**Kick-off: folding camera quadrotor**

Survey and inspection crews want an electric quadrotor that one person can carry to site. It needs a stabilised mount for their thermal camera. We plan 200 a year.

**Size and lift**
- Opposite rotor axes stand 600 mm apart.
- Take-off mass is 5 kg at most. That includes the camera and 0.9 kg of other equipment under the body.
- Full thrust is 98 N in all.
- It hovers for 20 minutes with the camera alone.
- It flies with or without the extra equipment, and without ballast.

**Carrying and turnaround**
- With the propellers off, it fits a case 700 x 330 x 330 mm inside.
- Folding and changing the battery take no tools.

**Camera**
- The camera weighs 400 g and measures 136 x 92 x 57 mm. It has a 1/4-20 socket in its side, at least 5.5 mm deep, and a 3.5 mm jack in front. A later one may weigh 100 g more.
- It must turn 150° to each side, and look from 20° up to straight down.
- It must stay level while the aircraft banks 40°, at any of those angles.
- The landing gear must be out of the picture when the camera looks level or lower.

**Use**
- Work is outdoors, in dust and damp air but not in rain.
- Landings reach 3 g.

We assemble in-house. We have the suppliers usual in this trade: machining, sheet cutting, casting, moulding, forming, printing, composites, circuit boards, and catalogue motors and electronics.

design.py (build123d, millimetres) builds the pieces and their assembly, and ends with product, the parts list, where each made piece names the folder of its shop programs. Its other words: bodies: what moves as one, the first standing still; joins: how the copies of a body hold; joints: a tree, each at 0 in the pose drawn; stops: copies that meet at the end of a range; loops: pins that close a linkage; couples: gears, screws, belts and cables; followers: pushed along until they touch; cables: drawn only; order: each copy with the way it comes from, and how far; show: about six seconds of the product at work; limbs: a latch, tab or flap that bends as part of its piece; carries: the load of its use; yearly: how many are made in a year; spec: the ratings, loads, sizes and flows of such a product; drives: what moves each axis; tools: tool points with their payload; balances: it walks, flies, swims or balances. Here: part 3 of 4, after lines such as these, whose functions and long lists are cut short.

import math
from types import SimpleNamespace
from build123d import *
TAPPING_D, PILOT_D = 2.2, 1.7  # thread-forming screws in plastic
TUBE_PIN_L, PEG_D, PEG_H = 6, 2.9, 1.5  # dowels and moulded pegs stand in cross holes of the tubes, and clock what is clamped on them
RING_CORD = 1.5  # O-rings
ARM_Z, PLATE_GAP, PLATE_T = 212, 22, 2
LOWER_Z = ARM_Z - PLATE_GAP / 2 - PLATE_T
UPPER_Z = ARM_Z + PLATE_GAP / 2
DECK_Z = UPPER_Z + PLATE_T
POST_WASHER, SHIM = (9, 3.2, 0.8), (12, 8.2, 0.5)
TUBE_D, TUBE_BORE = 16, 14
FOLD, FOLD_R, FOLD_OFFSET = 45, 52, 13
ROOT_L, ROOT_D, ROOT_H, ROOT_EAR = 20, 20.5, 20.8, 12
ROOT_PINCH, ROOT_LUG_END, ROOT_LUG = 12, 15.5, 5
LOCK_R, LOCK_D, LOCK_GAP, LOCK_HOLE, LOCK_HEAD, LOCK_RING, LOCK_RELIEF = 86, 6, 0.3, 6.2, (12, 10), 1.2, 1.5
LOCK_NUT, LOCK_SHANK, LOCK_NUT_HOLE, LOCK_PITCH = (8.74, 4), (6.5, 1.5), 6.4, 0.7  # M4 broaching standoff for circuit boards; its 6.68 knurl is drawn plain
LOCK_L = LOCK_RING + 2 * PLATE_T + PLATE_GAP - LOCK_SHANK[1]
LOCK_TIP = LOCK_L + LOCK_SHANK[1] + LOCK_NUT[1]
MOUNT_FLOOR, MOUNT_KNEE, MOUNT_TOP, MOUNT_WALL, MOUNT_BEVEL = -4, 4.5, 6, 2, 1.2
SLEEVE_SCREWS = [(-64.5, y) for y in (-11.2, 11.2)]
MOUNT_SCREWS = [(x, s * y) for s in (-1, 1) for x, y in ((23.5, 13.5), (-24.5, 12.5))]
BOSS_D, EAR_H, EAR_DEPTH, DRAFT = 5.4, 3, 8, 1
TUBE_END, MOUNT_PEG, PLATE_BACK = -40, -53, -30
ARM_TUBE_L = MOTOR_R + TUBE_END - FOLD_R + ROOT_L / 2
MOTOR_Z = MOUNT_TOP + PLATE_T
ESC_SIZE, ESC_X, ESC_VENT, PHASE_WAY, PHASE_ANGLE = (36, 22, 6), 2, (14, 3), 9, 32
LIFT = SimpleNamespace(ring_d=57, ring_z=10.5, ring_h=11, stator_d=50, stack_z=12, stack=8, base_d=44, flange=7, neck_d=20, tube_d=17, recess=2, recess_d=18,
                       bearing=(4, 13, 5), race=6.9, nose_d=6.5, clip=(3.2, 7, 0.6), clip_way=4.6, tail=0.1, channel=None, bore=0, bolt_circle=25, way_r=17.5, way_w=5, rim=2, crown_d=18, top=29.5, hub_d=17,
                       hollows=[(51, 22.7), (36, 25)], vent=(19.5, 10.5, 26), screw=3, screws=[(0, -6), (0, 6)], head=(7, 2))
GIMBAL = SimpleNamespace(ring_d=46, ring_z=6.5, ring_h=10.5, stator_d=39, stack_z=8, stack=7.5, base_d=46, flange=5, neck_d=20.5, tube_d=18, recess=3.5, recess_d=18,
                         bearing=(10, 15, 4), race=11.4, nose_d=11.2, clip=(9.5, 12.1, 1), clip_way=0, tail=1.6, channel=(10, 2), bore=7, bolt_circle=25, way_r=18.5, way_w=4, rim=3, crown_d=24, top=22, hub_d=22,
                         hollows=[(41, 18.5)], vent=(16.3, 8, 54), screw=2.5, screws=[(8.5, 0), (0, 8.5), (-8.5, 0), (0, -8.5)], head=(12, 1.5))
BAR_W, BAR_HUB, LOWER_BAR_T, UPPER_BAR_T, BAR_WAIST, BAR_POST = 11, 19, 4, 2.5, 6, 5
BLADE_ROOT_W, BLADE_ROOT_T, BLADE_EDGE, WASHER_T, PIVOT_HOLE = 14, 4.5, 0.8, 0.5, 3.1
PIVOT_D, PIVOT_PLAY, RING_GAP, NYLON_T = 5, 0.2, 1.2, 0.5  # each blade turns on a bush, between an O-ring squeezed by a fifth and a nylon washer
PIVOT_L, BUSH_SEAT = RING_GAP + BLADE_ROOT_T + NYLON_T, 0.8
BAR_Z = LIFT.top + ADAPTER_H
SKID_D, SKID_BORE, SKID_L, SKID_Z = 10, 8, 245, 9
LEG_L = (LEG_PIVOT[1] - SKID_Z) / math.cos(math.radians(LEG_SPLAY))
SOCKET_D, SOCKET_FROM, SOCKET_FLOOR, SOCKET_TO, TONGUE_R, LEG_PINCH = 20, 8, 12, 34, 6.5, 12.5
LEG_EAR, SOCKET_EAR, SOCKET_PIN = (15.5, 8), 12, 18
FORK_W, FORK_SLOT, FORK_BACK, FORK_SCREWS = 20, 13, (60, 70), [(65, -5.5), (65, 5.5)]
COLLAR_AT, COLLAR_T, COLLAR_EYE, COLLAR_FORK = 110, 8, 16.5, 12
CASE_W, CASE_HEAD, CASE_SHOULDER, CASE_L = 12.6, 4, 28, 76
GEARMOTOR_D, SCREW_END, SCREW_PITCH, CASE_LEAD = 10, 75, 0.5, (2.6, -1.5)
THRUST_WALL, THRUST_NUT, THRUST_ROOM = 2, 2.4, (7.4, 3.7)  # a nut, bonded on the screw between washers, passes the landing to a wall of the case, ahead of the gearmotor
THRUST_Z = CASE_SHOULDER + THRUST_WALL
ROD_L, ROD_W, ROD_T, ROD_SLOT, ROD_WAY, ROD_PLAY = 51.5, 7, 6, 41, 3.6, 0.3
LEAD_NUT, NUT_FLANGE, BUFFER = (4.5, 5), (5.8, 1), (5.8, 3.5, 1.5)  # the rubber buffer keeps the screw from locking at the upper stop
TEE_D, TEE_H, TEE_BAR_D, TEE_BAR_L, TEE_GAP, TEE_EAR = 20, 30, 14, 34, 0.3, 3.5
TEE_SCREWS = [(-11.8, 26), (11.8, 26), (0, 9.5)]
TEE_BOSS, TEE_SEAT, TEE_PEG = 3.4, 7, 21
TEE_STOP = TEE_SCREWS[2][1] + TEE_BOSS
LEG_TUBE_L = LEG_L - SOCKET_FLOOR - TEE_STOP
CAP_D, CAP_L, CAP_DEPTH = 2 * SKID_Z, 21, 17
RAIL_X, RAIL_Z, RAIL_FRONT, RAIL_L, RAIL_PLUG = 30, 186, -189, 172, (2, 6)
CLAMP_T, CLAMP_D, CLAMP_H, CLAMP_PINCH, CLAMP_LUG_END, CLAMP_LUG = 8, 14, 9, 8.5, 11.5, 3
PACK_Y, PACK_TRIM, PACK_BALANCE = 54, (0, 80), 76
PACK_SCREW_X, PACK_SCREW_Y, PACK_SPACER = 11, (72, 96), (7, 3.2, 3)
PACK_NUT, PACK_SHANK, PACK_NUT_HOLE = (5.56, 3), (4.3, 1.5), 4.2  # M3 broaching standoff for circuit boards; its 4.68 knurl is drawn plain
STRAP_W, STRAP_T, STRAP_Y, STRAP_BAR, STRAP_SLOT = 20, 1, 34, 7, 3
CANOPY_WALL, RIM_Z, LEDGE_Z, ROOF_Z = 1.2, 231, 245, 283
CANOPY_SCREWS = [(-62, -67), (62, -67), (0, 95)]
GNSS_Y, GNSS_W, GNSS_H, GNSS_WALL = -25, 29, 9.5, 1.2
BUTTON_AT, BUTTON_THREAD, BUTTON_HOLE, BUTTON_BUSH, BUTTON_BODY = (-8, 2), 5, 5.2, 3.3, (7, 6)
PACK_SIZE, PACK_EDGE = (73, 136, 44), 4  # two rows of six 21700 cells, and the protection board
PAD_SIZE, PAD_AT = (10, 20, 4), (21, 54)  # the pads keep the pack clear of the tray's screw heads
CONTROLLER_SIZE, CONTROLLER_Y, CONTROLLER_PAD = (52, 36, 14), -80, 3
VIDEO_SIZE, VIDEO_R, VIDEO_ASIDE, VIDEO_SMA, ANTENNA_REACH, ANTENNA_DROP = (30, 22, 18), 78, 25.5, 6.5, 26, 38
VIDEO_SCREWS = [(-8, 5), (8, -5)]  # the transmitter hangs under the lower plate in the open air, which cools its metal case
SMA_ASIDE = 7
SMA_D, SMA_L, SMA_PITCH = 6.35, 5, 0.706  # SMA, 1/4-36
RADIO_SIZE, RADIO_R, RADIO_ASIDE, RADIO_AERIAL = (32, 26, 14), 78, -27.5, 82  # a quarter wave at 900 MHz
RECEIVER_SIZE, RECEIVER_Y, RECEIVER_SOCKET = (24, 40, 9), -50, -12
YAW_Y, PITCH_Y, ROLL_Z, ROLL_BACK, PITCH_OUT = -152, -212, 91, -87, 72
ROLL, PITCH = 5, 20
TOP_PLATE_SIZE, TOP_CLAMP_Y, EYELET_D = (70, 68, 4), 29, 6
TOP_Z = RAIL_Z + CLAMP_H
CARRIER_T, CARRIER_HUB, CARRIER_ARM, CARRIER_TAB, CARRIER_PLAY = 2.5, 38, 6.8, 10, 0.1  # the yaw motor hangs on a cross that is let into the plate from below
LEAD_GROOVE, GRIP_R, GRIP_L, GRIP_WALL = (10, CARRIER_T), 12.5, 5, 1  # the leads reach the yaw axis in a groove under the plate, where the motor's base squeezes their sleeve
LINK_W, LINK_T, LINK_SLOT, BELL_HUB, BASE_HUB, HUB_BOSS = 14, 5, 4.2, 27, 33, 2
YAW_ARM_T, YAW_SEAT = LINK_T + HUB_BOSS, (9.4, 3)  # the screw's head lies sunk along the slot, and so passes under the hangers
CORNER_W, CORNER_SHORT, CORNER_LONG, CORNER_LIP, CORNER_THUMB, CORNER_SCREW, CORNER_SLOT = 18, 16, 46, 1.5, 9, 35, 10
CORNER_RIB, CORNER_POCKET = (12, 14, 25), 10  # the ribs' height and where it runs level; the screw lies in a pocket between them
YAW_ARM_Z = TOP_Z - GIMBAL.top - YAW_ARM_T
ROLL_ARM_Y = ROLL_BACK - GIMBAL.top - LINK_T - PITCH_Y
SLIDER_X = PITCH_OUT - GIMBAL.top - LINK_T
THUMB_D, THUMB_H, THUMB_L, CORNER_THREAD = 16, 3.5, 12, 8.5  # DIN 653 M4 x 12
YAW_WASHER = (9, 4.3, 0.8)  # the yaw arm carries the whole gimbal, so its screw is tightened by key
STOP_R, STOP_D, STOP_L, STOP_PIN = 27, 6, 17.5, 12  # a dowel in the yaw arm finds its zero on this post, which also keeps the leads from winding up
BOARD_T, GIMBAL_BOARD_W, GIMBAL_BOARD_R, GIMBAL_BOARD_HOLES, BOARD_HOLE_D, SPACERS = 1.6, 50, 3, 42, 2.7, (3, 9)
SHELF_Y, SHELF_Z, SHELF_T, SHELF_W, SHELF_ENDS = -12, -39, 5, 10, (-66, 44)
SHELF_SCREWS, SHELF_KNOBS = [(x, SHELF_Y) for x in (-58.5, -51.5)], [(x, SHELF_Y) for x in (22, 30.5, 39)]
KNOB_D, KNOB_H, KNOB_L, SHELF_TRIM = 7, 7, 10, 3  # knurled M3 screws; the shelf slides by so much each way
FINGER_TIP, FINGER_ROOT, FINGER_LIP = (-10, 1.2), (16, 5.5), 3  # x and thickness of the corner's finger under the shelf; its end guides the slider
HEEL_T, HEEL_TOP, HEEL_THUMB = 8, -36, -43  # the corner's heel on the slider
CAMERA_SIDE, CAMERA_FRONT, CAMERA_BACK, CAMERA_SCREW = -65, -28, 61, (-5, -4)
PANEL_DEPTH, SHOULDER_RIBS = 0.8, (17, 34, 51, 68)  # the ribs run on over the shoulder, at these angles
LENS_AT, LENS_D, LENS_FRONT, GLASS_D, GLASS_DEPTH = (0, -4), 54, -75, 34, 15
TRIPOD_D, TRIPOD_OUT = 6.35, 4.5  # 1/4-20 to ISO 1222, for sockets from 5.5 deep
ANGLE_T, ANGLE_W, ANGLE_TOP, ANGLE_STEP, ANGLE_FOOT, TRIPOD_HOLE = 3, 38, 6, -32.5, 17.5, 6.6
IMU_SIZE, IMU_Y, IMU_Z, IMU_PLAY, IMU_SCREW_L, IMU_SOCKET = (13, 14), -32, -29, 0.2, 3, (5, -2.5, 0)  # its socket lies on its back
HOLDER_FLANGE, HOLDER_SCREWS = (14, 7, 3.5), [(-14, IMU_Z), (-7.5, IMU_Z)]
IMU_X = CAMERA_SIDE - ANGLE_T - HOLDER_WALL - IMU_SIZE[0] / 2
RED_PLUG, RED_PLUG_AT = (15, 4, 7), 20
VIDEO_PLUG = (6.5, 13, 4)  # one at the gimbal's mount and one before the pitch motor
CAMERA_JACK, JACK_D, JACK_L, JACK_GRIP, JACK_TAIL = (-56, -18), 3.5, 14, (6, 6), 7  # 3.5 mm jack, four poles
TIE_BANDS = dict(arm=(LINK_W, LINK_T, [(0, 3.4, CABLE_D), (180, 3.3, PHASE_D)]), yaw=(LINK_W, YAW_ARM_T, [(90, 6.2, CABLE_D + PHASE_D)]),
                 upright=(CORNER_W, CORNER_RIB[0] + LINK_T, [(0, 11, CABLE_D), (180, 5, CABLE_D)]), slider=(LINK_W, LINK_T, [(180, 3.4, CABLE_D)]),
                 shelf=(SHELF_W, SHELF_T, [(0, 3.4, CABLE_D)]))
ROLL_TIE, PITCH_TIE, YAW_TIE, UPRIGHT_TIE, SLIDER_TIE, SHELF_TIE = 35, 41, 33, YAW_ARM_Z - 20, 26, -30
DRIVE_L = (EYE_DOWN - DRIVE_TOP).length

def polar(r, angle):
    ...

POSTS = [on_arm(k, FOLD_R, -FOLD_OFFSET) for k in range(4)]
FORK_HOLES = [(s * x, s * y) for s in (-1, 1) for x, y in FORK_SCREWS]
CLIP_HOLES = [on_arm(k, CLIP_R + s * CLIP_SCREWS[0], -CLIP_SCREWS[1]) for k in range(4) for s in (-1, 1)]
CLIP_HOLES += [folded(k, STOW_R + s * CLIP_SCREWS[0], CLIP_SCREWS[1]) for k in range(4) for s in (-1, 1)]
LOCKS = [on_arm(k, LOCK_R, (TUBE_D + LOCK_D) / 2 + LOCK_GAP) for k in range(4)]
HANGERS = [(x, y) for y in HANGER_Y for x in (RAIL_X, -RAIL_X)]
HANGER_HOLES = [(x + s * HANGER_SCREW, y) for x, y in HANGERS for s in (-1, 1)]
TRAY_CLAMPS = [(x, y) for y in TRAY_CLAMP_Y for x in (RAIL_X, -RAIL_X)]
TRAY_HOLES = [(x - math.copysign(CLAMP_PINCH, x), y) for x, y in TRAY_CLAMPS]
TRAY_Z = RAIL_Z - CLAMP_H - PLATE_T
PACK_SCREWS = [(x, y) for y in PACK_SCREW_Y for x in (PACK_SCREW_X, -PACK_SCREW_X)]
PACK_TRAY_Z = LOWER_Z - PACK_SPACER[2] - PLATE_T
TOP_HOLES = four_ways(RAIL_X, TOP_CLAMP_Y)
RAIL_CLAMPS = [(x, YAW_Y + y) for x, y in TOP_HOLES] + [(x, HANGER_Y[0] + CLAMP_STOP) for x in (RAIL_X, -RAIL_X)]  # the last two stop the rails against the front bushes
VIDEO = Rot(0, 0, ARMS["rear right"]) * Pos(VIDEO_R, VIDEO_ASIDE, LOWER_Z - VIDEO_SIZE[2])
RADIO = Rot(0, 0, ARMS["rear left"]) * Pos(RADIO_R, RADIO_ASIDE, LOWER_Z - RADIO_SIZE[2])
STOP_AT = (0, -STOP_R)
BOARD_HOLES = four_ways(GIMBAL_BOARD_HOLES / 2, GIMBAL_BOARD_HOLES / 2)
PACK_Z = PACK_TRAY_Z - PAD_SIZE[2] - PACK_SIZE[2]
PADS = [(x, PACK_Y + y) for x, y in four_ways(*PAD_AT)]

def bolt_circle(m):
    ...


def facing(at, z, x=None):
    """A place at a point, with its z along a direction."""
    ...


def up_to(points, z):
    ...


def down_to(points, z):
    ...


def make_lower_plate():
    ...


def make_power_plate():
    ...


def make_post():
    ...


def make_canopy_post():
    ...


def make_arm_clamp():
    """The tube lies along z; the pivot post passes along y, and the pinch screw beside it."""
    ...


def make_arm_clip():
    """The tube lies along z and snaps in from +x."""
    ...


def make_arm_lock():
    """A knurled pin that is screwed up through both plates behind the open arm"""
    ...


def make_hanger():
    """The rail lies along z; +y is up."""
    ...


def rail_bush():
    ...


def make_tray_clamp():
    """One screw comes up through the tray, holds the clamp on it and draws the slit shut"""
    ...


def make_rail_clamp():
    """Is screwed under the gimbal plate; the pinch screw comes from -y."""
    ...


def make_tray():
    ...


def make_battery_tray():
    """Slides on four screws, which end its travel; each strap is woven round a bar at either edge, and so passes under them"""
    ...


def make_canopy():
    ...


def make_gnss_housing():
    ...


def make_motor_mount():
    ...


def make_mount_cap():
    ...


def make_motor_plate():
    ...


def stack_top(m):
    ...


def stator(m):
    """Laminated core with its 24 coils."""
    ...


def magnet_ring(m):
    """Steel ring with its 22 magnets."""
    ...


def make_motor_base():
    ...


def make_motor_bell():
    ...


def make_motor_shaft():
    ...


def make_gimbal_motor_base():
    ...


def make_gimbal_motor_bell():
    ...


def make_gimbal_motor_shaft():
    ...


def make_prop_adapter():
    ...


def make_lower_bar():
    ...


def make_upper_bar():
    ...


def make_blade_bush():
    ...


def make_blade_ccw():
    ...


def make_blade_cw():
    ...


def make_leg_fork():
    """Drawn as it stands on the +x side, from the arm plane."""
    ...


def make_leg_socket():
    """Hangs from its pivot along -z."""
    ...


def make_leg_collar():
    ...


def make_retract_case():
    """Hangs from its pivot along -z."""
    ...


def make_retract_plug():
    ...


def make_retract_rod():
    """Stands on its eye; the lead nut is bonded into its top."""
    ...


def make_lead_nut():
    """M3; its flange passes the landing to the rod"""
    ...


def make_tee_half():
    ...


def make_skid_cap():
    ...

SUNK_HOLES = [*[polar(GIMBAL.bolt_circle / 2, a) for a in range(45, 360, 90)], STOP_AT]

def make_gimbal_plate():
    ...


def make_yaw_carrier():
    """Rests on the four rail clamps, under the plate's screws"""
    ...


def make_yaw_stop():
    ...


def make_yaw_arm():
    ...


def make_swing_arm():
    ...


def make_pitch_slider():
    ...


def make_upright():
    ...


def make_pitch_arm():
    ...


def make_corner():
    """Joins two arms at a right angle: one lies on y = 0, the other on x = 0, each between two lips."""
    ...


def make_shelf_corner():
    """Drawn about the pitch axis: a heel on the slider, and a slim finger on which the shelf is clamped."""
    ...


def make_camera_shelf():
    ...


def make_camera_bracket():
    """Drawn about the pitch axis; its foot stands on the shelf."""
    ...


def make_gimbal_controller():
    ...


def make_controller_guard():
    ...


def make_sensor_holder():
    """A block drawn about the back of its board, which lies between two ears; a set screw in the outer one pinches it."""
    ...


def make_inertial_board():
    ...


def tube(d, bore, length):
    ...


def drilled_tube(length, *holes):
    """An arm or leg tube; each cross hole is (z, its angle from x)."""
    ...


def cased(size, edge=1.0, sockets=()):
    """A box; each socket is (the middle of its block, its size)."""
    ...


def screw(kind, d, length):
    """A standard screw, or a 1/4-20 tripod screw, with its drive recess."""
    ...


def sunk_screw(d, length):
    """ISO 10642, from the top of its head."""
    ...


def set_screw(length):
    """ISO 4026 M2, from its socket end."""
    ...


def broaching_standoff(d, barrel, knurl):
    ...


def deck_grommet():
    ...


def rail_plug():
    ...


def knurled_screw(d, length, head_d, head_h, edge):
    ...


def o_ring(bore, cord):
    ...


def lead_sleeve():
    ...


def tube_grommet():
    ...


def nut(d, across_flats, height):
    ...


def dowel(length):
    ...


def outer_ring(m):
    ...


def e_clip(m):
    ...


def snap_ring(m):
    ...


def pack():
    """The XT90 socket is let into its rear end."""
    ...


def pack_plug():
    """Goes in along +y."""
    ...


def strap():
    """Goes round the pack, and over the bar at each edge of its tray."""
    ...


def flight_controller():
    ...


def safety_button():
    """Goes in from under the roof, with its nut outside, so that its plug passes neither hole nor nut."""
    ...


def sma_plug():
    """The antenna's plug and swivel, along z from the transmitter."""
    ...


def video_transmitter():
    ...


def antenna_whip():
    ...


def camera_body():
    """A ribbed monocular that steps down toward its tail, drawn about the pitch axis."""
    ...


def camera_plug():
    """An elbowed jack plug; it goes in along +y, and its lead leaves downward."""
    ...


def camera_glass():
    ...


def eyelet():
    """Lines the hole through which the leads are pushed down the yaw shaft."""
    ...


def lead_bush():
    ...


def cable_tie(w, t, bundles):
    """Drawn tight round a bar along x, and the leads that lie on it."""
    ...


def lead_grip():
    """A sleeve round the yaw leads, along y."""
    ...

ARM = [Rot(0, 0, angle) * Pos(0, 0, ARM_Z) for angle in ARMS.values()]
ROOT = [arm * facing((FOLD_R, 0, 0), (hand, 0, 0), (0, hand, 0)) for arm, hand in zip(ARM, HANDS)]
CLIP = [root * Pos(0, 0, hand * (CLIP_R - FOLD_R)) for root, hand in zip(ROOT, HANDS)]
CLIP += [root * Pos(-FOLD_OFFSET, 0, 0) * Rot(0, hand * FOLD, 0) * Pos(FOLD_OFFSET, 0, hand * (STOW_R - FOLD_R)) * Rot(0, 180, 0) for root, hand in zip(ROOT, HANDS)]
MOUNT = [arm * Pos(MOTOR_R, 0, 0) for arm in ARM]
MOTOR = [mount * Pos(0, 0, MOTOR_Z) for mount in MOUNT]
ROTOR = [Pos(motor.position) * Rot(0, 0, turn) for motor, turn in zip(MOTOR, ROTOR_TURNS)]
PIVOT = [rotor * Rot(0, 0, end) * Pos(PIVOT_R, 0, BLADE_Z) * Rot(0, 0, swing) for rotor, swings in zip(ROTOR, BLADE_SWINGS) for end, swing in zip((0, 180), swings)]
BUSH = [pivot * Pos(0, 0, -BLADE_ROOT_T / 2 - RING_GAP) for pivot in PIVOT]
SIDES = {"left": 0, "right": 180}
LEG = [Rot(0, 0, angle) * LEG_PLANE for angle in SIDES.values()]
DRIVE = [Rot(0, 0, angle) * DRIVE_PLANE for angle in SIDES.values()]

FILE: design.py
FOOT = [leg * facing((0, 0, -LEG_L), (1, 0, 0), (0, 1, 0)) for leg in LEG]
HANGER = [facing((x, y, RAIL_Z), (0, -1, 0), (1, 0, 0)) for x, y in HANGERS]
CLAMP = [facing((x, y, RAIL_Z), (0, math.copysign(1, x), 0), (-math.copysign(1, x), 0, 0)) for x, y in RAIL_CLAMPS]
TRAY_CLAMP = [facing((x, y, RAIL_Z), (0, -math.copysign(1, x), 0), (-math.copysign(1, x), 0, 0)) for x, y in TRAY_CLAMPS]
SMA = VIDEO * Pos(VIDEO_SIZE[0] / 2, -SMA_ASIDE, VIDEO_SIZE[2] - VIDEO_SMA)
PACK_PLUG = Pos(0, PACK_Y + PACK_SIZE[1] / 2, PACK_Z + PACK_SIZE[2] / 2) * Rot(0, 0, 180)
RAIL_ENDS = [facing((x, y, RAIL_Z), (0, s, 0)) for y, s in ((RAIL_FRONT, 1), (RAIL_FRONT + RAIL_L, -1)) for x in (RAIL_X, -RAIL_X)]
TRAY_SEATS, PACK_SEATS = down_to(TRAY_HOLES, TRAY_Z), down_to(PACK_SCREWS, PACK_TRAY_Z)
POST_SEATS = down_to(POSTS, LOWER_Z) + up_to(POSTS, DECK_Z)
ROD_TOP = [drive * Pos(0, 0, ROD_L - DRIVE_L) for drive in DRIVE]
ROLLED = Pos(0, PITCH_Y, ROLL_Z) * Rot(0, -ROLL, 0)
CRADLE = ROLLED * Rot(-PITCH, 0, 0)
AXES = ["yaw", "roll", "pitch"]
STATOR = [facing((0, YAW_Y, TOP_Z), (0, 0, -1), (-1, 1, 0)), facing((0, ROLL_BACK, ROLL_Z), (0, -1, 0), (0, 0, 1)), ROLLED * facing((PITCH_OUT, 0, 0), (-1, 0, 0), (0, 1, 0))]
BELL = [facing((0, YAW_Y, TOP_Z), (0, 0, -1), (0, 1, 0)), ROLLED * facing((0, ROLL_BACK - PITCH_Y, 0), (0, -1, 0), (1, 0, 0)), CRADLE * facing((PITCH_OUT, 0, 0), (-1, 0, 0), (0, 0, -1))]
LINK = [bell * Pos(0, 0, GIMBAL.top) for bell in BELL]
BACK = [stator * Rot(180, 0, 0) for stator in STATOR]

CORNER = [facing((0, ROLL_BACK, YAW_ARM_Z), (1, 0, 0), (0, 1, 0)), ROLLED * Pos(PITCH_OUT, ROLL_ARM_Y, 0)]
THUMBS = [CORNER[1] * facing((-CORNER_THUMB, LINK_T, 0), (0, 1, 0)), CRADLE * facing((SLIDER_X + LINK_T, 0, HEEL_THUMB), (1, 0, 0))]
KNOBS = [CRADLE * at for at in down_to(SHELF_KNOBS, SHELF_Z - SHELF_T - FINGER_ROOT[1])]
STACK = [LINK_T, LINK_T + SPACERS[0], LINK_T + SPACERS[0] + BOARD_T, LINK_T + sum(SPACERS) + BOARD_T]
IMU = CRADLE * facing((IMU_X, IMU_Y, IMU_Z), (0, -1, 0), (1, 0, 0))
EAR = IMU * facing((-IMU_SIZE[0] / 2, 0, BOARD_T / 2), (-1, 0, 0), (0, 1, 0))
RED_PLUG_SEAT = BACK[1] * Pos(RED_PLUG_AT, -(GIMBAL_BOARD_W + RED_PLUG[1]) / 2, STACK[3] - RED_PLUG[2])
LENS = CRADLE * facing((LENS_AT[0], LENS_FRONT + GLASS_DEPTH, LENS_AT[1]), (0, -1, 0))
TIES = [LINK[1] * Pos(ROLL_TIE, 0, LINK_T / 2), BACK[2] * Pos(PITCH_TIE, 0, LINK_T / 2)]
GRIP = Pos(0, YAW_Y + GRIP_R, TOP_Z + (LEAD_GROOVE[1] - GIMBAL.channel[1]) / 2)
LINERS = [LINK[0] * Pos(0, 0, YAW_ARM_T), BACK[2] * Pos(0, 0, LINK_T), LINK[2] * Pos(0, 0, LINK_T + HUB_BOSS)]
VIDEO_PLUGS = [Pos(5, -93.5, LOWER_Z - VIDEO_PLUG[2]), ROLLED * Pos(PITCH_OUT - 5, ROLL_ARM_Y - 24, CORNER_W / 2)]
JACK = CRADLE * Pos(CAMERA_JACK[0], CAMERA_FRONT + PANEL_DEPTH, CAMERA_JACK[1])
YAW_SCREW = CORNER[0] * facing((-CORNER_THUMB, YAW_ARM_T - YAW_SEAT[1], 0), (0, 1, 0))


def bearings(m, places):
    return [place * Pos(0, 0, z) for place in places for z in (m.recess, stack_top(m) - m.bearing[2])]


if __name__ == "__main__":
    mount, cap, lower_bar, upper_bar, blade_ccw, blade_cw = make_motor_mount(), make_mount_cap(), make_lower_bar(), make_upper_bar(), make_blade_ccw(), make_blade_cw()
    arm_clamp, arm_clip, motor_plate, adapter, spacer_post, canopy_post = make_arm_clamp(), make_arm_clip(), make_motor_plate(), make_prop_adapter(), make_post(), make_canopy_post()
    base, bell, shaft = make_motor_base(), make_motor_bell(), make_motor_shaft()
    gimbal_base, gimbal_bell, gimbal_shaft = make_gimbal_motor_base(), make_gimbal_motor_bell(), make_gimbal_motor_shaft()
    wound, magnets, outer, gimbal_wound, gimbal_magnets, gimbal_outer = [make(m) for m in (LIFT, GIMBAL) for make in (stator, magnet_ring, outer_ring)]
    clip, gimbal_clip, liner = e_clip(LIFT), snap_ring(GIMBAL), lead_bush()
    video_screw, video_nut, video_plug = screw("ISO4762", 2.5, 25), nut(2.5, 5, 2), cased(VIDEO_PLUG, 0.5)
    inner, gimbal_inner = [tube(m.race, m.bearing[0], m.bearing[2]) for m in (LIFT, GIMBAL)]
    fork, socket, collar, case, plug, rod = make_leg_fork(), make_leg_socket(), make_leg_collar(), make_retract_case(), make_retract_plug(), make_retract_rod()
    tee, skid_cap, hanger, bush, rail_clamp = make_tee_half(), make_skid_cap(), make_hanger(), rail_bush(), make_rail_clamp()
    corner, thumbscrew, knob, tie = make_corner(), knurled_screw(4, THUMB_L, THUMB_D, THUMB_H, 0.5), knurled_screw(3, KNOB_L, KNOB_D, KNOB_H, 1), cable_tie(*TIE_BANDS["arm"])
    arm_tube = drilled_tube(ARM_TUBE_L, (ROOT_L / 2, 0), (ARM_TUBE_L + MOUNT_PEG - TUBE_END, 0))
    leg_tube = drilled_tube(LEG_TUBE_L, (TEE_PEG - TEE_STOP, 0), *[(LEG_TUBE_L + SOCKET_FLOOR - z, 90) for z in (SOCKET_PIN, COLLAR_AT)])
    skid, rail = tube(SKID_D, SKID_BORE, SKID_L), tube(SKID_D, SKID_BORE, RAIL_L)
    m3x8, m3x12, m3x16, m4x6, m4x10 = screw("ISO7380", 3, 8), screw("ISO7380", 3, 12), screw("ISO7380", 3, 16), screw("ISO7380", 4, 6), screw("ISO7045", 4, 10)
    m3x10, m3x20, m25x8, m25x20 = [screw("ISO4762", d, length) for d, length in ((3, 10), (3, 20), (2.5, 8), (2.5, 20))]
    m2x6, m2x10, m2x12, m2x16 = [screw("ISO4762", 2, length) for length in (6, 10, 12, 16)]
    m2_nut, m3_nut, hanger_screw, pack_nut, pack_spacer = nut(2, 4, 1.6), nut(3, 5.5, THRUST_NUT), sunk_screw(2.5, 6), broaching_standoff(3, PACK_NUT, PACK_SHANK), tube(*PACK_SPACER)
    tapping, canopy_screw, m3x10_button, washer = screw("TAPPING", TAPPING_D, 9.5), screw("ISO7045", 4, 6), screw("ISO7380", 3, 10), tube(7, 3.2, WASHER_T)
    long_dowel, short_dowel, esc, pad, sleeve = dowel(FORK_W), dowel(COLLAR_FORK), cased(ESC_SIZE), cased(PAD_SIZE, 0), lead_sleeve()
    arm_lock, lock_nut, lock_ring, grommet, tray_clamp = make_arm_lock(), broaching_standoff(4, LOCK_NUT, LOCK_SHANK), o_ring(LOCK_D, RING_CORD), tube_grommet(), make_tray_clamp()
    blade_bush, blade_ring, nylon_washer = make_blade_bush(), o_ring(PIVOT_D, RING_CORD), tube(10, 5.3, NYLON_T)
    gearmotor, lead_screw = tube(GEARMOTOR_D, 3.1, CASE_SHOULDER - CASE_HEAD), dowel(SCREW_END - CASE_SHOULDER + 10)
    short_spacer, long_spacer, m3x14, sunk = tube(5, 2.7, SPACERS[0]), tube(5, 2.7, SPACERS[1]), screw("ISO7380", 3, 14), sunk_screw(3, 6)
    post_washer, shim, tube_pin, lead_nut, buffer, end_plug, pack_strap = tube(*POST_WASHER), tube(*SHIM), dowel(TUBE_PIN_L), make_lead_nut(), tube(*BUFFER), rail_plug(), strap()

    assembly = Compound(children=[
        Pos(0, 0, LOWER_Z) * make_lower_plate(),  # Lower plate-1
        Pos(0, 0, UPPER_Z) * make_power_plate(),  # Power plate-1
        *[at * spacer_post for at in up_to(POSTS, LOWER_Z + PLATE_T)],  # Post
        *[at * shim for at in up_to(POSTS, ARM_Z - ROOT_H / 2 - SHIM[2]) + up_to(POSTS, ARM_Z + ROOT_H / 2)],  # Arm shim
        *[at * post_washer for at in POST_SEATS],  # Post washer
        *[at * Pos(0, 0, POST_WASHER[2]) * m3x8 for at in POST_SEATS],  # Post screw
        *[at * m3x8 for at in down_to(FORK_HOLES, LOWER_Z) + up_to(FORK_HOLES, DECK_Z)],  # Frame screw
        Pos(0, 0, UPPER_Z) * deck_grommet(),  # Deck grommet-1
        *[at * arm_clip for at in CLIP],  # Arm clip
        *[at * tapping for at in down_to(CLIP_HOLES, LOWER_Z) + up_to(CLIP_HOLES, DECK_Z)],  # Clip screw
        *[at * lock_nut for at in up_to(LOCKS, DECK_Z)],  # Lock standoff
        *[at * arm_lock for at in up_to(LOCKS, LOWER_Z - LOCK_RING)],  # Arm lock
        *[at * lock_ring for at in up_to(LOCKS, LOWER_Z - LOCK_RING / 2)],  # Lock friction ring
        *[at * hanger for at in HANGER],  # Hanger
        *[at * bush for at in HANGER],  # Rail bush
        *[at * hanger_screw for at in up_to(HANGER_HOLES, LOWER_Z + PLATE_T)],  # Hanger screw
        *[at * rail for at in RAIL_ENDS[:2]],  # Rail
        *[at * end_plug for at in RAIL_ENDS],  # Rail plug
        *[at * rail_clamp for at in CLAMP],  # Rail clamp
        *[at * facing((CLAMP_PINCH, -CLAMP_LUG, 0), (0, -1, 0)) * m25x8 for at in CLAMP],  # Rail pinch screw
        Pos(0, 0, TRAY_Z) * make_tray(),  # Tray-1
        Pos(0, PACK_Y, PACK_TRAY_Z) * make_battery_tray(),  # Battery tray-1
        *[at * pack_nut for at in up_to(PACK_SCREWS, LOWER_Z + PLATE_T)],  # Battery tray standoff
        *[at * pack_spacer for at in down_to(PACK_SCREWS, LOWER_Z)],  # Battery tray spacer
        *[at * Pos(0, 0, WASHER_T) * m3x12 for at in PACK_SEATS],  # Battery tray screw
        *[at * tray_clamp for at in TRAY_CLAMP],  # Tray clamp
        *[at * Pos(0, 0, WASHER_T) * m3x16 for at in TRAY_SEATS],  # Tray screw
        *[at * washer for at in TRAY_SEATS + PACK_SEATS + up_to([(x, YAW_Y + y) for x, y in TOP_HOLES], TOP_Z + TOP_PLATE_SIZE[2])],  # Clamp washer

        *[at * canopy_post for at in up_to(CANOPY_SCREWS, DECK_Z)],  # Canopy post
        *[at * m4x6 for at in down_to(CANOPY_SCREWS, UPPER_Z)],  # Canopy post screw
        Location() * make_canopy(),  # Canopy-1
        *[at * canopy_screw for at in up_to(CANOPY_SCREWS, LEDGE_Z)],  # Canopy screw
        Pos(0, GNSS_Y, ROOF_Z) * make_gnss_housing(),  # GNSS housing-1
        Pos(0, GNSS_Y, ROOF_Z) * cased((25, 25, 8), 0.5),  # GNSS receiver-1
        Pos(*BUTTON_AT, ROOF_Z - CANOPY_WALL) * safety_button(),  # Safety button-1
        Pos(*BUTTON_AT, ROOF_Z) * nut(BUTTON_THREAD, 7, 1.6),  # Button nut-1
        *[at * pad for at in down_to(PADS, PACK_TRAY_Z)],  # Battery pad
        Pos(0, PACK_Y, PACK_Z) * pack(),  # Battery-1
        PACK_PLUG * pack_plug(),  # Battery plug-1
        *[Pos(0, PACK_Y + y, PACK_Z) * pack_strap for y in (-STRAP_Y, STRAP_Y)],  # Battery strap
        Pos(0, CONTROLLER_Y - 2, DECK_Z) * cased((30, 24, CONTROLLER_PAD), 0),  # Controller pad-1
        Pos(0, CONTROLLER_Y, DECK_Z + CONTROLLER_PAD) * flight_controller(),  # Flight controller-1
        Pos(0, RECEIVER_Y, TRAY_Z + PLATE_T) * cased(RECEIVER_SIZE, 1, [((0, RECEIVER_SOCKET, RECEIVER_SIZE[2]), (7, 4, 3))]),  # Receiver-1
        RADIO * cased(RADIO_SIZE, 1, [((-RADIO_SIZE[0] / 2, 0, RADIO_SIZE[2] / 2), (3, 9, 4))]),  # Telemetry radio-1
        VIDEO * video_transmitter(),  # Video transmitter-1
        *[VIDEO * hole * video_screw for hole in down_to(VIDEO_SCREWS, 0)],  # Video screw
        *[VIDEO * hole * video_nut for hole in up_to(VIDEO_SCREWS, VIDEO_SIZE[2] + PLATE_T)],  # Video nut
        *[at * video_plug for at in VIDEO_PLUGS],  # Video plug
        SMA * Rot(0, 90, 0) * sma_plug(),  # Antenna plug-1
        SMA * Pos(ANTENNA_REACH, 0, 0) * antenna_whip(),  # Antenna-1

        *[arm * facing((FOLD_R - ROOT_L / 2, 0, 0), (1, 0, 0), (0, 0, 1)) * arm_tube for arm in ARM],  # Arm tube
        *[arm * facing((FOLD_R - ROOT_L / 2, 0, 0), (1, 0, 0)) * grommet for arm in ARM],  # Tube grommet
        *[at * Pos(*polar(LIFT.way_r, PHASE_ANGLE), MOUNT_TOP - 0.5) * sleeve for at in MOUNT],  # Lead sleeve
        *[root * arm_clamp for root in ROOT],  # Arm clamp
        *[root * facing((0, ROOT_D / 2, 0), (0, -1, 0)) * tube_pin for root in ROOT],  # Arm pin
        *[root * facing((ROOT_PINCH, ROOT_LUG, 0), (0, 1, 0)) * m3x10 for root in ROOT],  # Arm pinch screw
        *[at * mount for at in MOUNT[::2]],  # Red motor mount
        *[at * mount for at in MOUNT[1::2]],  # Black motor mount
        *[at * cap for at in MOUNT[::2]],  # Red mount cap
        *[at * cap for at in MOUNT[1::2]],  # Black mount cap
        *[at * hole * tapping for at in MOUNT for hole in up_to(SLEEVE_SCREWS, EAR_H)],  # Cap screw
        *[at * Pos(ESC_X, 0, MOUNT_FLOOR + MOUNT_WALL) * esc for at in MOUNT],  # Speed controller
        *[at * Pos(0, 0, MOUNT_TOP) * motor_plate for at in MOUNT],  # Motor plate
        *[at * hole * m2x12 for at in MOUNT for hole in down_to(MOUNT_SCREWS, MOUNT_FLOOR + MOUNT_WALL)],  # Motor plate screw
        *[at * hole * m2_nut for at in MOUNT for hole in up_to(MOUNT_SCREWS, MOTOR_Z)],  # Motor plate nut
        *[at * hole * m3x8 for at in MOUNT for hole in down_to(bolt_circle(LIFT), MOUNT_TOP)],  # Motor screw
        *[at * base for at in MOTOR],  # Motor base
        *[at * wound for at in MOTOR],  # Motor stator
        *[at * outer for at in bearings(LIFT, MOTOR)],  # Motor bearing outer ring
        *[at * inner for at in bearings(LIFT, MOTOR)],  # Motor bearing inner ring
        *[at * bell for at in ROTOR],  # Motor bell
        *[at * magnets for at in ROTOR],  # Motor magnet ring
        *[at * shaft for at in ROTOR],  # Motor shaft
        *[at * Pos(0, 0, LIFT.recess - LIFT.clip[2]) * clip for at in ROTOR],  # Motor clip
        *[at * Pos(0, 0, LIFT.top) * adapter for at in ROTOR],  # Prop adapter
        *[at * Pos(0, 0, BAR_Z) * lower_bar for at in ROTOR[::2]],  # Red lower bar
        *[at * Pos(0, 0, BAR_Z) * lower_bar for at in ROTOR[1::2]],  # Black lower bar
        *[at * hole * m3x20 for at in ROTOR for hole in up_to(LIFT.screws, BAR_Z + LOWER_BAR_T)],  # Hub screw
        *[at * blade_bush for at in BUSH],  # Blade bush
        *[at * Pos(0, 0, RING_GAP / 2) * blade_ring for at in BUSH],  # Blade friction ring
        *[at * Pos(0, 0, PIVOT_L - NYLON_T) * nylon_washer for at in BUSH],  # Blade washer
        *[at * blade_ccw for at in PIVOT[0:2] + PIVOT[4:6]],  # CCW blade
        *[at * blade_cw for at in PIVOT[2:4] + PIVOT[6:8]],  # CW blade
        *[at * Pos(0, 0, BAR_Z + LOWER_BAR_T + PIVOT_L) * upper_bar for at in ROTOR[::2]],  # Red upper bar
        *[at * Pos(0, 0, BAR_Z + LOWER_BAR_T + PIVOT_L) * upper_bar for at in ROTOR[1::2]],  # Black upper bar
        *[at * Pos(0, 0, PIVOT_L + UPPER_BAR_T) * m3x14 for at in BUSH],  # Blade screw

        *[Rot(0, 0, angle) * Pos(0, 0, ARM_Z) * fork for angle in SIDES.values()],  # Leg fork
        *[at * facing((0, -FORK_W / 2, 0), (0, 1, 0)) * long_dowel for at in LEG + DRIVE],  # Fork pin
        *[leg * socket for leg in LEG],  # Leg socket
        *[leg * Pos(0, 0, -SOCKET_FLOOR - LEG_TUBE_L) * leg_tube for leg in LEG],  # Leg tube
        *[leg * Pos(0, 0, -COLLAR_AT) * collar for leg in LEG],  # Leg collar
        *[leg * facing((0, -SOCKET_D / 2, -z), (0, 1, 0)) * tube_pin for leg in LEG for z in (SOCKET_PIN, COLLAR_AT)],  # Leg pin
        *[leg * facing((-LEG_PINCH, -LEG_EAR[1] / 2, -z), (0, -1, 0)) * m25x8 for leg in LEG for z in (SOCKET_TO - SOCKET_EAR / 2, COLLAR_AT)],  # Leg pinch screw
        *[leg * facing((COLLAR_EYE, -COLLAR_FORK / 2, -COLLAR_AT), (0, 1, 0)) * short_dowel for leg in LEG],  # Collar pin
        *[foot * Rot(0, turn, 0) * tee for foot in FOOT for turn in (0, 180)],  # Tee half
        *[foot * at * m2x10 for foot in FOOT for at in up_to(TEE_SCREWS[:2], TEE_EAR)],  # Tee ear screw
        *[foot * Pos(*TEE_SCREWS[2], TEE_SEAT) * m2x16 for foot in FOOT],  # Tee screw
        *[foot * at * m2_nut for foot in FOOT for at in down_to(TEE_SCREWS[:2], -TEE_EAR) + down_to(TEE_SCREWS[2:], -TEE_SEAT)],  # Tee nut
        *[foot * facing((-SKID_L / 2, 0, 0), (1, 0, 0)) * skid for foot in FOOT],  # Skid
        *[foot * facing((s * (SKID_L / 2 - CAP_DEPTH), 0, 0), (s, 0, 0)) * skid_cap for foot in FOOT for s in (1, -1)],  # Skid cap
        *[at * case for at in DRIVE],  # Retract case
        *[at * plug for at in DRIVE],  # Retract plug
        *[at * Pos(0, 0, -CASE_SHOULDER) * gearmotor for at in DRIVE],  # Retract gearmotor
        *[at * Pos(0, 0, -SCREW_END) * lead_screw for at in DRIVE],  # Retract lead screw
        *[at * Pos(0, 0, -THRUST_Z - z) * washer for at in DRIVE for z in (WASHER_T, THRUST_ROOM[1])],  # Thrust washer
        *[at * Pos(0, 0, -THRUST_Z - WASHER_T - THRUST_NUT) * m3_nut for at in DRIVE],  # Thrust nut
        *[at * Pos(0, 0, -DRIVE_L) * rod for at in DRIVE],  # Retract rod
        *[at * Rot(180, 0, 0) * lead_nut for at in ROD_TOP],  # Lead nut
        *[at * Pos(0, 0, NUT_FLANGE[1]) * buffer for at in ROD_TOP],  # Retract buffer

        Pos(0, YAW_Y, TOP_Z) * make_gimbal_plate(),  # Gimbal plate-1
        Pos(0, YAW_Y, TOP_Z) * make_yaw_carrier(),  # Yaw carrier-1
        Pos(0, YAW_Y, TOP_Z + TOP_PLATE_SIZE[2]) * eyelet(),  # Eyelet-1
        GRIP * lead_grip(),  # Lead grip-1
        *[at * liner for at in LINERS],  # Lead bush
        *[Pos(x, YAW_Y + y, TOP_Z + TOP_PLATE_SIZE[2] + WASHER_T) * m3x8 for x, y in TOP_HOLES],  # Gimbal plate screw
        *[at * gimbal_base for at in STATOR],  # Gimbal motor base
        *[at * gimbal_wound for at in STATOR],  # Gimbal motor stator
        *[at * gimbal_outer for at in bearings(GIMBAL, STATOR)],  # Gimbal motor bearing outer ring
        *[at * gimbal_inner for at in bearings(GIMBAL, STATOR)],  # Gimbal motor bearing inner ring
        *[at * gimbal_bell for at in BELL],  # Gimbal motor bell
        *[at * gimbal_magnets for at in BELL],  # Gimbal motor magnet ring
        *[at * gimbal_shaft for at in BELL],  # Gimbal motor shaft
        *[at * Pos(0, 0, GIMBAL.recess - GIMBAL.clip[2]) * gimbal_clip for at in BELL],  # Gimbal motor clip
        *[Pos(x, YAW_Y + y, TOP_Z + CARRIER_T) * sunk for x, y in SUNK_HOLES],  # Yaw motor screw
        Pos(STOP_AT[0], YAW_Y + STOP_AT[1], TOP_Z - STOP_L) * make_yaw_stop(),  # Yaw stop-1
        *[at * hole * m3x10_button for at in BACK[1:] for hole in up_to(bolt_circle(GIMBAL), LINK_T)],  # Gimbal motor screw
        *[at * hole * m25x8 for at in LINK for hole in up_to(GIMBAL.screws, LINK_T + HUB_BOSS - 3)],  # Bell screw
        LINK[0] * make_yaw_arm(),  # Yaw arm-1
        LINK[1] * make_swing_arm(),  # Swing arm-1
        LINK[0] * Pos(STOP_R, 0, LINK_T - STOP_PIN) * dowel(STOP_PIN),  # Yaw pin-1
        LINK[2] * make_pitch_slider(),  # Pitch slider-1
        BACK[1] * make_upright(),  # Upright-1
        BACK[2] * make_pitch_arm(),  # Pitch arm-1
        *[at * corner for at in CORNER],  # Corner
        *[at * thumbscrew for at in THUMBS],  # Thumbscrew
        YAW_SCREW * tube(*YAW_WASHER),  # Yaw arm washer-1
        YAW_SCREW * Pos(0, 0, YAW_WASHER[2]) * screw("ISO7380", 4, 12),  # Yaw arm screw-1
        *[at * facing((-LINK_T, -CORNER_SCREW, 0), (-1, 0, 0)) * m4x10 for at in CORNER],  # Corner screw
        *[at * tie for at in TIES],  # Cable tie
        LINK[0] * Pos(YAW_TIE, 0, YAW_ARM_T / 2) * cable_tie(*TIE_BANDS["yaw"]),  # Yaw arm tie-1
        BACK[1] * Pos(UPRIGHT_TIE - ROLL_Z, 0, (LINK_T - CORNER_RIB[0]) / 2) * cable_tie(*TIE_BANDS["upright"]),  # Upright tie-1
        LINK[2] * Pos(SLIDER_TIE, 0, LINK_T / 2) * cable_tie(*TIE_BANDS["slider"]),  # Slider tie-1
        CRADLE * Pos(SHELF_TIE, SHELF_Y, SHELF_Z - SHELF_T / 2) * cable_tie(*TIE_BANDS["shelf"]),  # Shelf tie-1
        *[BACK[1] * hole * short_spacer for hole in up_to(BOARD_HOLES, STACK[0])],  # Board spacer
        BACK[1] * Pos(0, 0, STACK[1]) * make_gimbal_controller(),  # Gimbal controller-1
        *[BACK[1] * hole * long_spacer for hole in up_to(BOARD_HOLES, STACK[2])],  # Guard spacer
        BACK[1] * Pos(0, 0, STACK[3]) * make_controller_guard(),  # Controller guard-1
        *[BACK[1] * hole * m25x20 for hole in up_to(BOARD_HOLES, STACK[3] + PLATE_T)],  # Guard screw
        RED_PLUG_SEAT * cased(RED_PLUG, 0.5),  # Gimbal plug-1
        CRADLE * make_shelf_corner(),  # Shelf corner-1
        CRADLE * Pos(0, 0, SHELF_Z - SHELF_T) * make_camera_shelf(),  # Camera shelf-1
        *[at * knob for at in KNOBS[::2]],  # Black shelf screw
        KNOBS[1] * knob,  # Bright shelf screw-1
        CRADLE * make_camera_bracket(),  # Camera bracket-1
        *[CRADLE * hole * m3x12 for hole in down_to(SHELF_SCREWS, SHELF_Z - SHELF_T)],  # Bracket screw

        *[CRADLE * hole * m3_nut for hole in up_to(SHELF_SCREWS, SHELF_Z + ANGLE_T)],  # Bracket nut
        IMU * make_sensor_holder(),  # Sensor holder-1
        IMU * make_inertial_board(),  # Inertial board-1
        EAR * Pos(0, 0, IMU_SCREW_L) * set_screw(IMU_SCREW_L),  # Inertial board screw-1
        EAR * Pos(0, 0, IMU_PLAY) * m2_nut,  # Inertial board nut-1
        *[CRADLE * facing((CAMERA_SIDE - ANGLE_T - HOLDER_FLANGE[2], y, z), (-1, 0, 0)) * m2x6 for y, z in HOLDER_SCREWS],  # Holder screw
        CRADLE * camera_body(),  # Camera-1
        LENS * camera_glass(),  # Camera lens-1
        JACK * camera_plug(),  # Camera plug-1
        CRADLE * facing((CAMERA_SIDE - ANGLE_T, *CAMERA_SCREW), (-1, 0, 0)) * screw("tripod", TRIPOD_D, ANGLE_T + TRIPOD_OUT),  # Camera screw-1
    ])


# ---------------------------------------------------------------- the product

CARBON, BLACK, RED, GOLD, BRIGHT = "#232427 plastic", "#1b1b1d plastic", "#d8402c plastic", "#c8901e anodised", "aluminium"
BLACK_ANODISED, RED_ANODISED = "#19191b anodised", "#b01c30 anodised"
ALLOY, BRASS, LAMINATE, NYLON, STAINLESS, SHAFT_STEEL = "aluminium 6061-T6", "brass C360", "phenolic laminate", "PA6-GF30", "stainless steel 303", "stainless steel 420"
GLASS_EPOXY = "FR4"
LIFT_MOTOR = "frameless brushless motor 5008, 24 slots, 22 poles, 400 rpm/V, 22.2 V 25 A"
GIMBAL_MOTOR = "frameless brushless motor 4108, 24 slots, 22 poles, 12 ohm, 12 V 1 A"
GEAR_MOTOR = "geared DC motor 10 mm, 12 V 0.15 A, 800 rpm, 8 mNm, with M3 threaded shaft"
CAMERA, ANTENNA, KNOB = "thermal camera 12 V 2 W with 1/4-20 socket", "elbowed antenna 5.8 GHz with SMA plug", "knurled thumbscrew M3x10, head 7 x 7"


def made(name, material, finish, folder=None, **more):
    return {name: {"folder": folder or name.lower().replace(" ", "_"), "material": material, "finish": finish, **more}}


def bought(names, what, finish=None, **more):
    return {name: {"bought": what, **({"finish": finish} if finish else {}), **more} for name in names.split(", ")}


def thread(male, d, pitch, start, end):
    return [{"male": male, "d": d, "pitch": pitch, "from": list(start), "to": list(end)}]


def carbon_tube(name, d, bore, length, more=""):
    grams = round(math.pi / 4 * (d * d - bore * bore) * length * 0.00155)
    return bought(name, f"woven carbon tube {d} x {bore} x {length:.0f}{more}", CARBON, material="carbon fibre", grams=grams)


PIECES = {
    **made("Lower plate", GLASS_EPOXY, CARBON), **made("Power plate", "FR4", "black"), **made("Tray", GLASS_EPOXY, CARBON), **made("Battery tray", GLASS_EPOXY, CARBON),
    **made("Post", STAINLESS, "stainless steel"), **made("Canopy post", ALLOY, BRIGHT),
    **made("Arm clamp", ALLOY, BLACK_ANODISED), **made("Arm clip", "acetal (POM)", BLACK),
    **made("Arm lock", ALLOY, BLACK_ANODISED, threads=thread(True, 4, LOCK_PITCH, (0, 0, LOCK_L + LOCK_RELIEF), (0, 0, LOCK_TIP))),
    **made("Hanger", ALLOY, BLACK_ANODISED), **made("Rail clamp", ALLOY, BLACK_ANODISED), **made("Tray clamp", ALLOY, BLACK_ANODISED),
    **made("Canopy", "ASA", "#2c3036 plastic"), **made("GNSS housing", "PA12", BLACK),
    **made("Red motor mount", NYLON, RED, "motor_mount"), **made("Black motor mount", NYLON, BLACK, "motor_mount"),
    **made("Red mount cap", NYLON, RED, "mount_cap"), **made("Black mount cap", NYLON, BLACK, "mount_cap"), **made("Motor plate", GLASS_EPOXY, CARBON),
    **made("Motor base", ALLOY, BLACK_ANODISED), **made("Motor bell", ALLOY, BRIGHT), **made("Motor shaft", SHAFT_STEEL, "stainless steel"),
    **made("Prop adapter", ALLOY, RED_ANODISED), **made("Blade bush", STAINLESS, "stainless steel"),
    **made("Red lower bar", ALLOY, RED_ANODISED, "lower_bar"), **made("Black lower bar", ALLOY, BLACK_ANODISED, "lower_bar"),
    **made("Red upper bar", ALLOY, RED_ANODISED, "upper_bar"), **made("Black upper bar", ALLOY, BLACK_ANODISED, "upper_bar"),
    **made("CCW blade", NYLON, CARBON, "blade_ccw"), **made("CW blade", NYLON, CARBON, "blade_cw"),
    **made("Leg fork", ALLOY, BLACK_ANODISED), **made("Leg socket", ALLOY, "#b5301f anodised"), **made("Leg collar", ALLOY, BLACK_ANODISED),
    **made("Tee half", NYLON, BLACK), **made("Skid cap", "rubber EPDM", "black rubber"),
    **made("Retract case", "PA12", BLACK), **made("Retract plug", "PA12", BLACK), **made("Retract rod", ALLOY, BRIGHT),
    **made("Lead nut", BRASS, "brass", threads=thread(False, 3, SCREW_PITCH, (0, 0, -NUT_FLANGE[1]), (0, 0, LEAD_NUT[1]))),
    **made("Gimbal plate", LAMINATE, "#2a2323 plastic"), **made("Yaw carrier", ALLOY, BLACK_ANODISED), **made("Yaw stop", ALLOY, BLACK_ANODISED), **made("Sensor holder", "PA12", "white plastic"),
    **made("Gimbal motor base", ALLOY, GOLD), **made("Gimbal motor bell", ALLOY, GOLD), **made("Gimbal motor shaft", SHAFT_STEEL, "stainless steel"),
    **made("Yaw arm", ALLOY, BLACK_ANODISED), **made("Swing arm", ALLOY, BLACK_ANODISED), **made("Pitch slider", ALLOY, BLACK_ANODISED), **made("Upright", ALLOY, BLACK_ANODISED), **made("Pitch arm", ALLOY, BLACK_ANODISED),
    **made("Corner", ALLOY, BLACK_ANODISED, threads=thread(False, 4, 0.7, (-CORNER_THUMB, 0, 0), (-CORNER_THUMB, -CORNER_THREAD, 0))),
    **made("Shelf corner", ALLOY, BLACK_ANODISED), **made("Camera shelf", ALLOY, BLACK_ANODISED), **made("Camera bracket", "aluminium 5052-H32", BRIGHT),
    **made("Gimbal controller", "FR4", "black"), **made("Controller guard", GLASS_EPOXY, CARBON), **made("Inertial board", "FR4", "black"),

    **carbon_tube("Arm tube", TUBE_D, TUBE_BORE, ARM_TUBE_L, ", cross-drilled"), **carbon_tube("Leg tube", TUBE_D, TUBE_BORE, LEG_TUBE_L, ", cross-drilled"),
    **carbon_tube("Skid", SKID_D, SKID_BORE, SKID_L), **carbon_tube("Rail", SKID_D, SKID_BORE, RAIL_L),
    **bought("Motor stator", LIFT_MOTOR, "copper", material="copper", grams=78),
    **bought("Motor magnet ring", LIFT_MOTOR, "black paint", material="steel", grams=34),
    **bought("Gimbal motor stator", GIMBAL_MOTOR, "copper", material="copper", grams=44),
    **bought("Gimbal motor magnet ring", GIMBAL_MOTOR, "black paint", material="steel", grams=24),
    **bought("Motor bearing outer ring, Motor bearing inner ring", "BEARING 624"),
    **bought("Gimbal motor bearing outer ring, Gimbal motor bearing inner ring", "ball bearing 6700 ZZ, 10 x 15 x 4", "steel", material="bearing steel 100Cr6", grams=1),
    **bought("Motor clip", "DIN6799 3.2"), **bought("Gimbal motor clip", "snap ring SW 10 x 1, a circlip without lugs", "blackened steel", material="spring steel", grams=0.3, flexible=True),
    **bought("Retract gearmotor", GEAR_MOTOR, "steel", material="steel", grams=8),
    **bought("Retract lead screw", GEAR_MOTOR, "steel", material="steel", grams=3,
             threads=thread(True, 3, SCREW_PITCH, (0, 0, 0), (0, 0, SCREW_END - CASE_SHOULDER))),
    **bought("Speed controller", "brushless speed controller 30 A, 14.8 to 25.2 V, sleeved", BLACK, material="FR4", grams=22),
    **bought("Battery", "lithium-ion battery 6S2P of 21700 cells, 22.2 V 12000 mAh 120 A, with protection, 100 A fuse, thermistor and XT90 socket", "#1e2024 plastic", material="lithium cells", grams=980),
    **bought("Battery plug", "anti-spark plug XT90-S, 90 A", "#d8b020 plastic", material="PA6", grams=8),
    **bought("Gimbal plug", "in-line plug and socket JST RCY, 2 poles, 3 A", "#d83a3a plastic", material="PA6", grams=0.8),
    **bought("Video plug", "in-line plug and socket, 1.25 mm pitch, 3 poles, 1 A", BLACK, material="PA6", grams=0.4),
    **bought("Camera plug", "elbowed jack plug 3.5 mm, 4 poles", BLACK, material="PA6", grams=2),
    **bought("Battery strap", "hook-and-loop strap 20 x 350", "black fabric", material="fabric", grams=4),
    **bought("Battery pad", "self-adhesive foam pad 20 x 10 x 4", "black rubber", material="foam", grams=0.2),
    **bought("Controller pad", "self-adhesive foam pad 30 x 24 x 3", "black rubber", material="foam", grams=0.4),
    **bought("Flight controller", "flight controller 5 V 2 W, with gyroscopes, accelerometers, barometer and buzzer", "#e07a20 plastic", material="ABS", grams=36),
    **bought("GNSS receiver", "GNSS receiver with patch antenna and compass, 5 V", "#d8c8a8 plastic", material="FR4", grams=14),
    **bought("Safety button", "lit push button 5 mm, 3.3 V, fitted from behind", "#d8dce0 plastic", material="PC", grams=1, threads=thread(True, BUTTON_THREAD, 0.5, (0, 0, 0), (0, 0, BUTTON_BUSH))),
    **bought("Button nut", "panel nut M5 x 0.5", "chrome", material="brass", grams=0.3, threads=thread(False, BUTTON_THREAD, 0.5, (0, 0, 0), (0, 0, 1.6))),
    **bought("Receiver", "control receiver 2.4 GHz, 5 V", BLACK, material="ABS", grams=12),
    **bought("Telemetry radio", "telemetry radio 900 MHz, 5 V 0.5 W", BLACK, material="ABS", grams=20),
    **bought("Video transmitter", "video transmitter 5.8 GHz, 12 V 3 W, with SMA socket", BLACK_ANODISED, material="aluminium", grams=24,
             threads=thread(True, SMA_D, SMA_PITCH, *[(VIDEO_SIZE[0] / 2 + x, -SMA_ASIDE, VIDEO_SIZE[2] - VIDEO_SMA) for x in (0, SMA_L)])),
    **bought("Antenna plug", ANTENNA, "chrome", material="brass", grams=5, threads=thread(False, SMA_D, SMA_PITCH, (0, 0, 0), (0, 0, SMA_L + 1))),
    **bought("Antenna", ANTENNA, BLACK, material="TPE", grams=3),
    **bought("Camera", CAMERA, "#1c1d1c plastic", material="ABS", grams=380,
             threads=thread(False, TRIPOD_D, 1.27, (CAMERA_SIDE, *CAMERA_SCREW), (CAMERA_SIDE + 7, *CAMERA_SCREW))),
    **bought("Camera lens", CAMERA, "#3a382e paint", material="glass", grams=20),
    **bought("Camera screw", "tripod screw 1/4-20 x 7.5", "stainless steel", material="stainless steel 304", grams=5,
             threads=thread(True, TRIPOD_D, 1.27, (0, 0, 0), (0, 0, -ANGLE_T - TRIPOD_OUT))),
    **bought("Rail bush", "rubber grommet 10 x 14 x 6", "black rubber", material="rubber", grams=1),
    **bought("Tube grommet", "rubber tube-end grommet 14 x 11", "black rubber", material="rubber", grams=0.5),
    **bought("Lead sleeve", "silicone sleeving 6.5 x 0.6 x 10, pushed flat", "black rubber", material="silicone rubber", grams=0.2),
    **bought("Deck grommet", "rubber grommet 22 x 28 x 2", "black rubber", material="rubber", grams=2),
    **bought("Rail plug", "rubber tube-end plug 10 x 8", "black rubber", material="rubber", grams=0.4),
    **bought("Retract buffer", "rubber washer 5.8 x 3.5 x 1.5", "black rubber", material="rubber", grams=0.03),
    **bought("Arm shim", "nylon shim washer 8.2 x 12 x 0.5", BLACK, material="PA6", grams=0.03),
    **bought("Post washer", "large washer ISO 7093, 3.2 x 9 x 0.8", "blackened steel", material="steel", grams=0.35),
    **bought("Lock standoff", "broaching standoff M4 x 4 for circuit boards, 6.4 hole", "tin", material="steel", grams=1.7,
             threads=thread(False, 4, LOCK_PITCH, (0, 0, -LOCK_SHANK[1]), (0, 0, LOCK_NUT[1]))),
    **bought("Lock friction ring", "ORING 6x1.5"),
    **bought("Battery tray standoff", "broaching standoff M3 x 3 for circuit boards, 4.2 hole", "tin", material="steel", grams=0.5,
             threads=thread(False, 3, 0.5, (0, 0, -PACK_SHANK[1]), (0, 0, PACK_NUT[1]))),
    **bought("Battery tray spacer", "aluminium spacer 7 x 3.2 x 3", BLACK_ANODISED, material="aluminium", grams=0.25),
    **bought("Black shelf screw", KNOB, "blackened steel", material="steel", grams=2.5, threads=thread(True, 3, 0.5, (0, 0, 0), (0, 0, -KNOB_L))),
    **bought("Bright shelf screw", KNOB, "stainless steel", material="stainless steel 304", grams=2.5, threads=thread(True, 3, 0.5, (0, 0, 0), (0, 0, -KNOB_L))),
    **bought("Thumbscrew", "knurled screw DIN 653 M4x12", "blackened steel", material="stainless steel 304", grams=6.5, threads=thread(True, 4, 0.7, (0, 0, 0), (0, 0, -THUMB_L))),
    **bought("Eyelet", "nickel-plated eyelet 6 x 1.5", "chrome", material="brass", grams=0.5),
    **bought("Cable tie", "cable tie 2.5 x 100", "white plastic", material="PA6", grams=0.3),
    **bought("Yaw arm tie, Upright tie, Slider tie, Shelf tie", "black cable tie 2.5 x 100", BLACK, material="PA6", grams=0.3),
    **bought("Lead bush", "flanged nylon bush 7 x 8 x 5", "black plastic", material="PA6", grams=0.1),
    **bought("Lead grip", "silicone sleeving 6 x 1 x 5, pushed flat", "black rubber", material="silicone rubber", grams=0.1),
    **bought("Board spacer", "nylon spacer 5 x 2.7 x 3", BLACK, material="PA6", grams=0.1), **bought("Guard spacer", "nylon spacer 5 x 2.7 x 9", BLACK, material="PA6", grams=0.1),
    # The black screws are plated with black zinc, and all machine screws and nuts of arms, rotors, legs and gimbal are set with thread locker
    **bought("Frame screw, Post screw, Motor screw", "ISO7380 M3x8", "blackened steel"), **bought("Gimbal plate screw", "ISO7380 M3x8"),
    **bought("Yaw motor screw", "ISO10642 M3x6", "blackened steel"), **bought("Yaw arm screw", "ISO7380 M4x12", "blackened steel"), **bought("Yaw arm washer", "ISO7089 M4", "blackened steel"),
    **bought("Tray screw", "ISO7380 M3x16", "blackened steel"), **bought("Battery tray screw, Bracket screw", "ISO7380 M3x12", "blackened steel"), **bought("Gimbal motor screw", "ISO7380 M3x10", "blackened steel"),
    **bought("Hanger screw", "ISO10642 M2.5x6", "blackened steel"), **bought("Canopy post screw", "ISO7380 M4x6", "blackened steel"),
    **bought("Canopy screw", "ISO7045 M4x6"), **bought("Corner screw", "ISO7045 M4x10"),
    **bought("Clip screw, Cap screw", "TAPPING 2.2x9.5", "blackened steel"), **bought("Motor plate screw", "ISO4762 M2x12", "blackened steel"),
    **bought("Inertial board screw", f"ISO4026 M2x{IMU_SCREW_L}", "blackened steel"), **bought("Bracket nut", "ISO4032 M3", "blackened steel"),
    **bought("Arm pinch screw", "ISO4762 M3x10", "blackened steel"), **bought("Blade screw", "ISO7380 M3x14"), **bought("Hub screw", "ISO4762 M3x20", "blackened steel"),
    **bought("Rail pinch screw, Leg pinch screw, Bell screw", "ISO4762 M2.5x8", "blackened steel"), **bought("Guard screw", "ISO4762 M2.5x20", "blackened steel"),
    **bought("Video screw", "ISO4762 M2.5x25", "blackened steel"), **bought("Video nut", "ISO4032 M2.5", "blackened steel"),
    **bought("Tee ear screw", "ISO4762 M2x10", "blackened steel"), **bought("Tee screw", "ISO4762 M2x16", "blackened steel"), **bought("Holder screw", "ISO4762 M2x6", "blackened steel"),
    **bought("Tee nut, Motor plate nut, Inertial board nut", "ISO4032 M2", "blackened steel"), **bought("Clamp washer", "ISO7089 M3", "blackened steel"), **bought("Thrust washer", "ISO7089 M3"), **bought("Thrust nut", "ISO4032 M3"),
    **bought("Blade washer", "nylon shim washer 5.3 x 10 x 0.5", BLACK, material="PA6", grams=0.03), **bought("Blade friction ring", "ORING 5x1.5"),
    **bought("Fork pin", f"ISO2338 3x{FORK_W}"), **bought("Collar pin", f"ISO2338 3x{COLLAR_FORK}"), **bought("Arm pin, Leg pin", f"ISO2338 3x{TUBE_PIN_L}"),
    **bought("Yaw pin", f"ISO2338 3x{STOP_PIN}"),
}


def one(name, k=0):
    return f"{name}-{k + 1}"


def lot(name, k, count):
    """The copies of a piece that belong to group k, where each group has count of them."""
    return [one(name, k * count + i) for i in range(count)]


def ones(names, k=0):
    return [one(name, k) for name in names.split(", ")]


def coloured(name, k):
    return one(f"{'Black' if k % 2 else 'Red'} {name}", k // 2)


def blade_name(k, end):
    return one("CW blade" if k % 2 else "CCW blade", k // 2 * 2 + end)


def point(place, x=0, y=0, z=0):
    return [round(v, 3) for v in (place * Pos(x, y, z)).position]


def way(place, x=0, y=0, z=1):
    return [round(v, 5) for v in ((place * Pos(x, y, z)).position - place.position).normalized()]


def put(copies, direction, travel=30, **more):
    return {"put": [copies] if isinstance(copies, str) else copies, "from": list(direction), "travel": travel, **more}


def group(name, first, *steps):
    return {"group": name, "steps": [{"put": [first] if isinstance(first, str) else first}, *steps]}


def still_half(motor, k):
    return ones(f"{motor} base, {motor} stator", k) + lot(f"{motor} bearing outer ring", k, 2)


def turning_half(motor, k):
    return ones(f"{motor} bell, {motor} magnet ring, {motor} shaft, {motor} clip", k) + lot(f"{motor} bearing inner ring", k, 2)


def motor_joins(motor, k):
    base, wound, bell, ring, shaft, clip = ones(", ".join(f"{motor} {part}" for part in ("base", "stator", "bell", "magnet ring", "shaft", "clip")), k)
    return [[wound, base, "glue"], [ring, bell, "glue"], [shaft, bell, "press"], [clip, shaft, "snap"], *[[outer, base, "press"] for outer in lot(f"{motor} bearing outer ring", k, 2)],
            *[[inner, shaft, "press"] for inner in lot(f"{motor} bearing inner ring", k, 2)]]  # the inner rings are a push fit, between the bell's nose and the clip
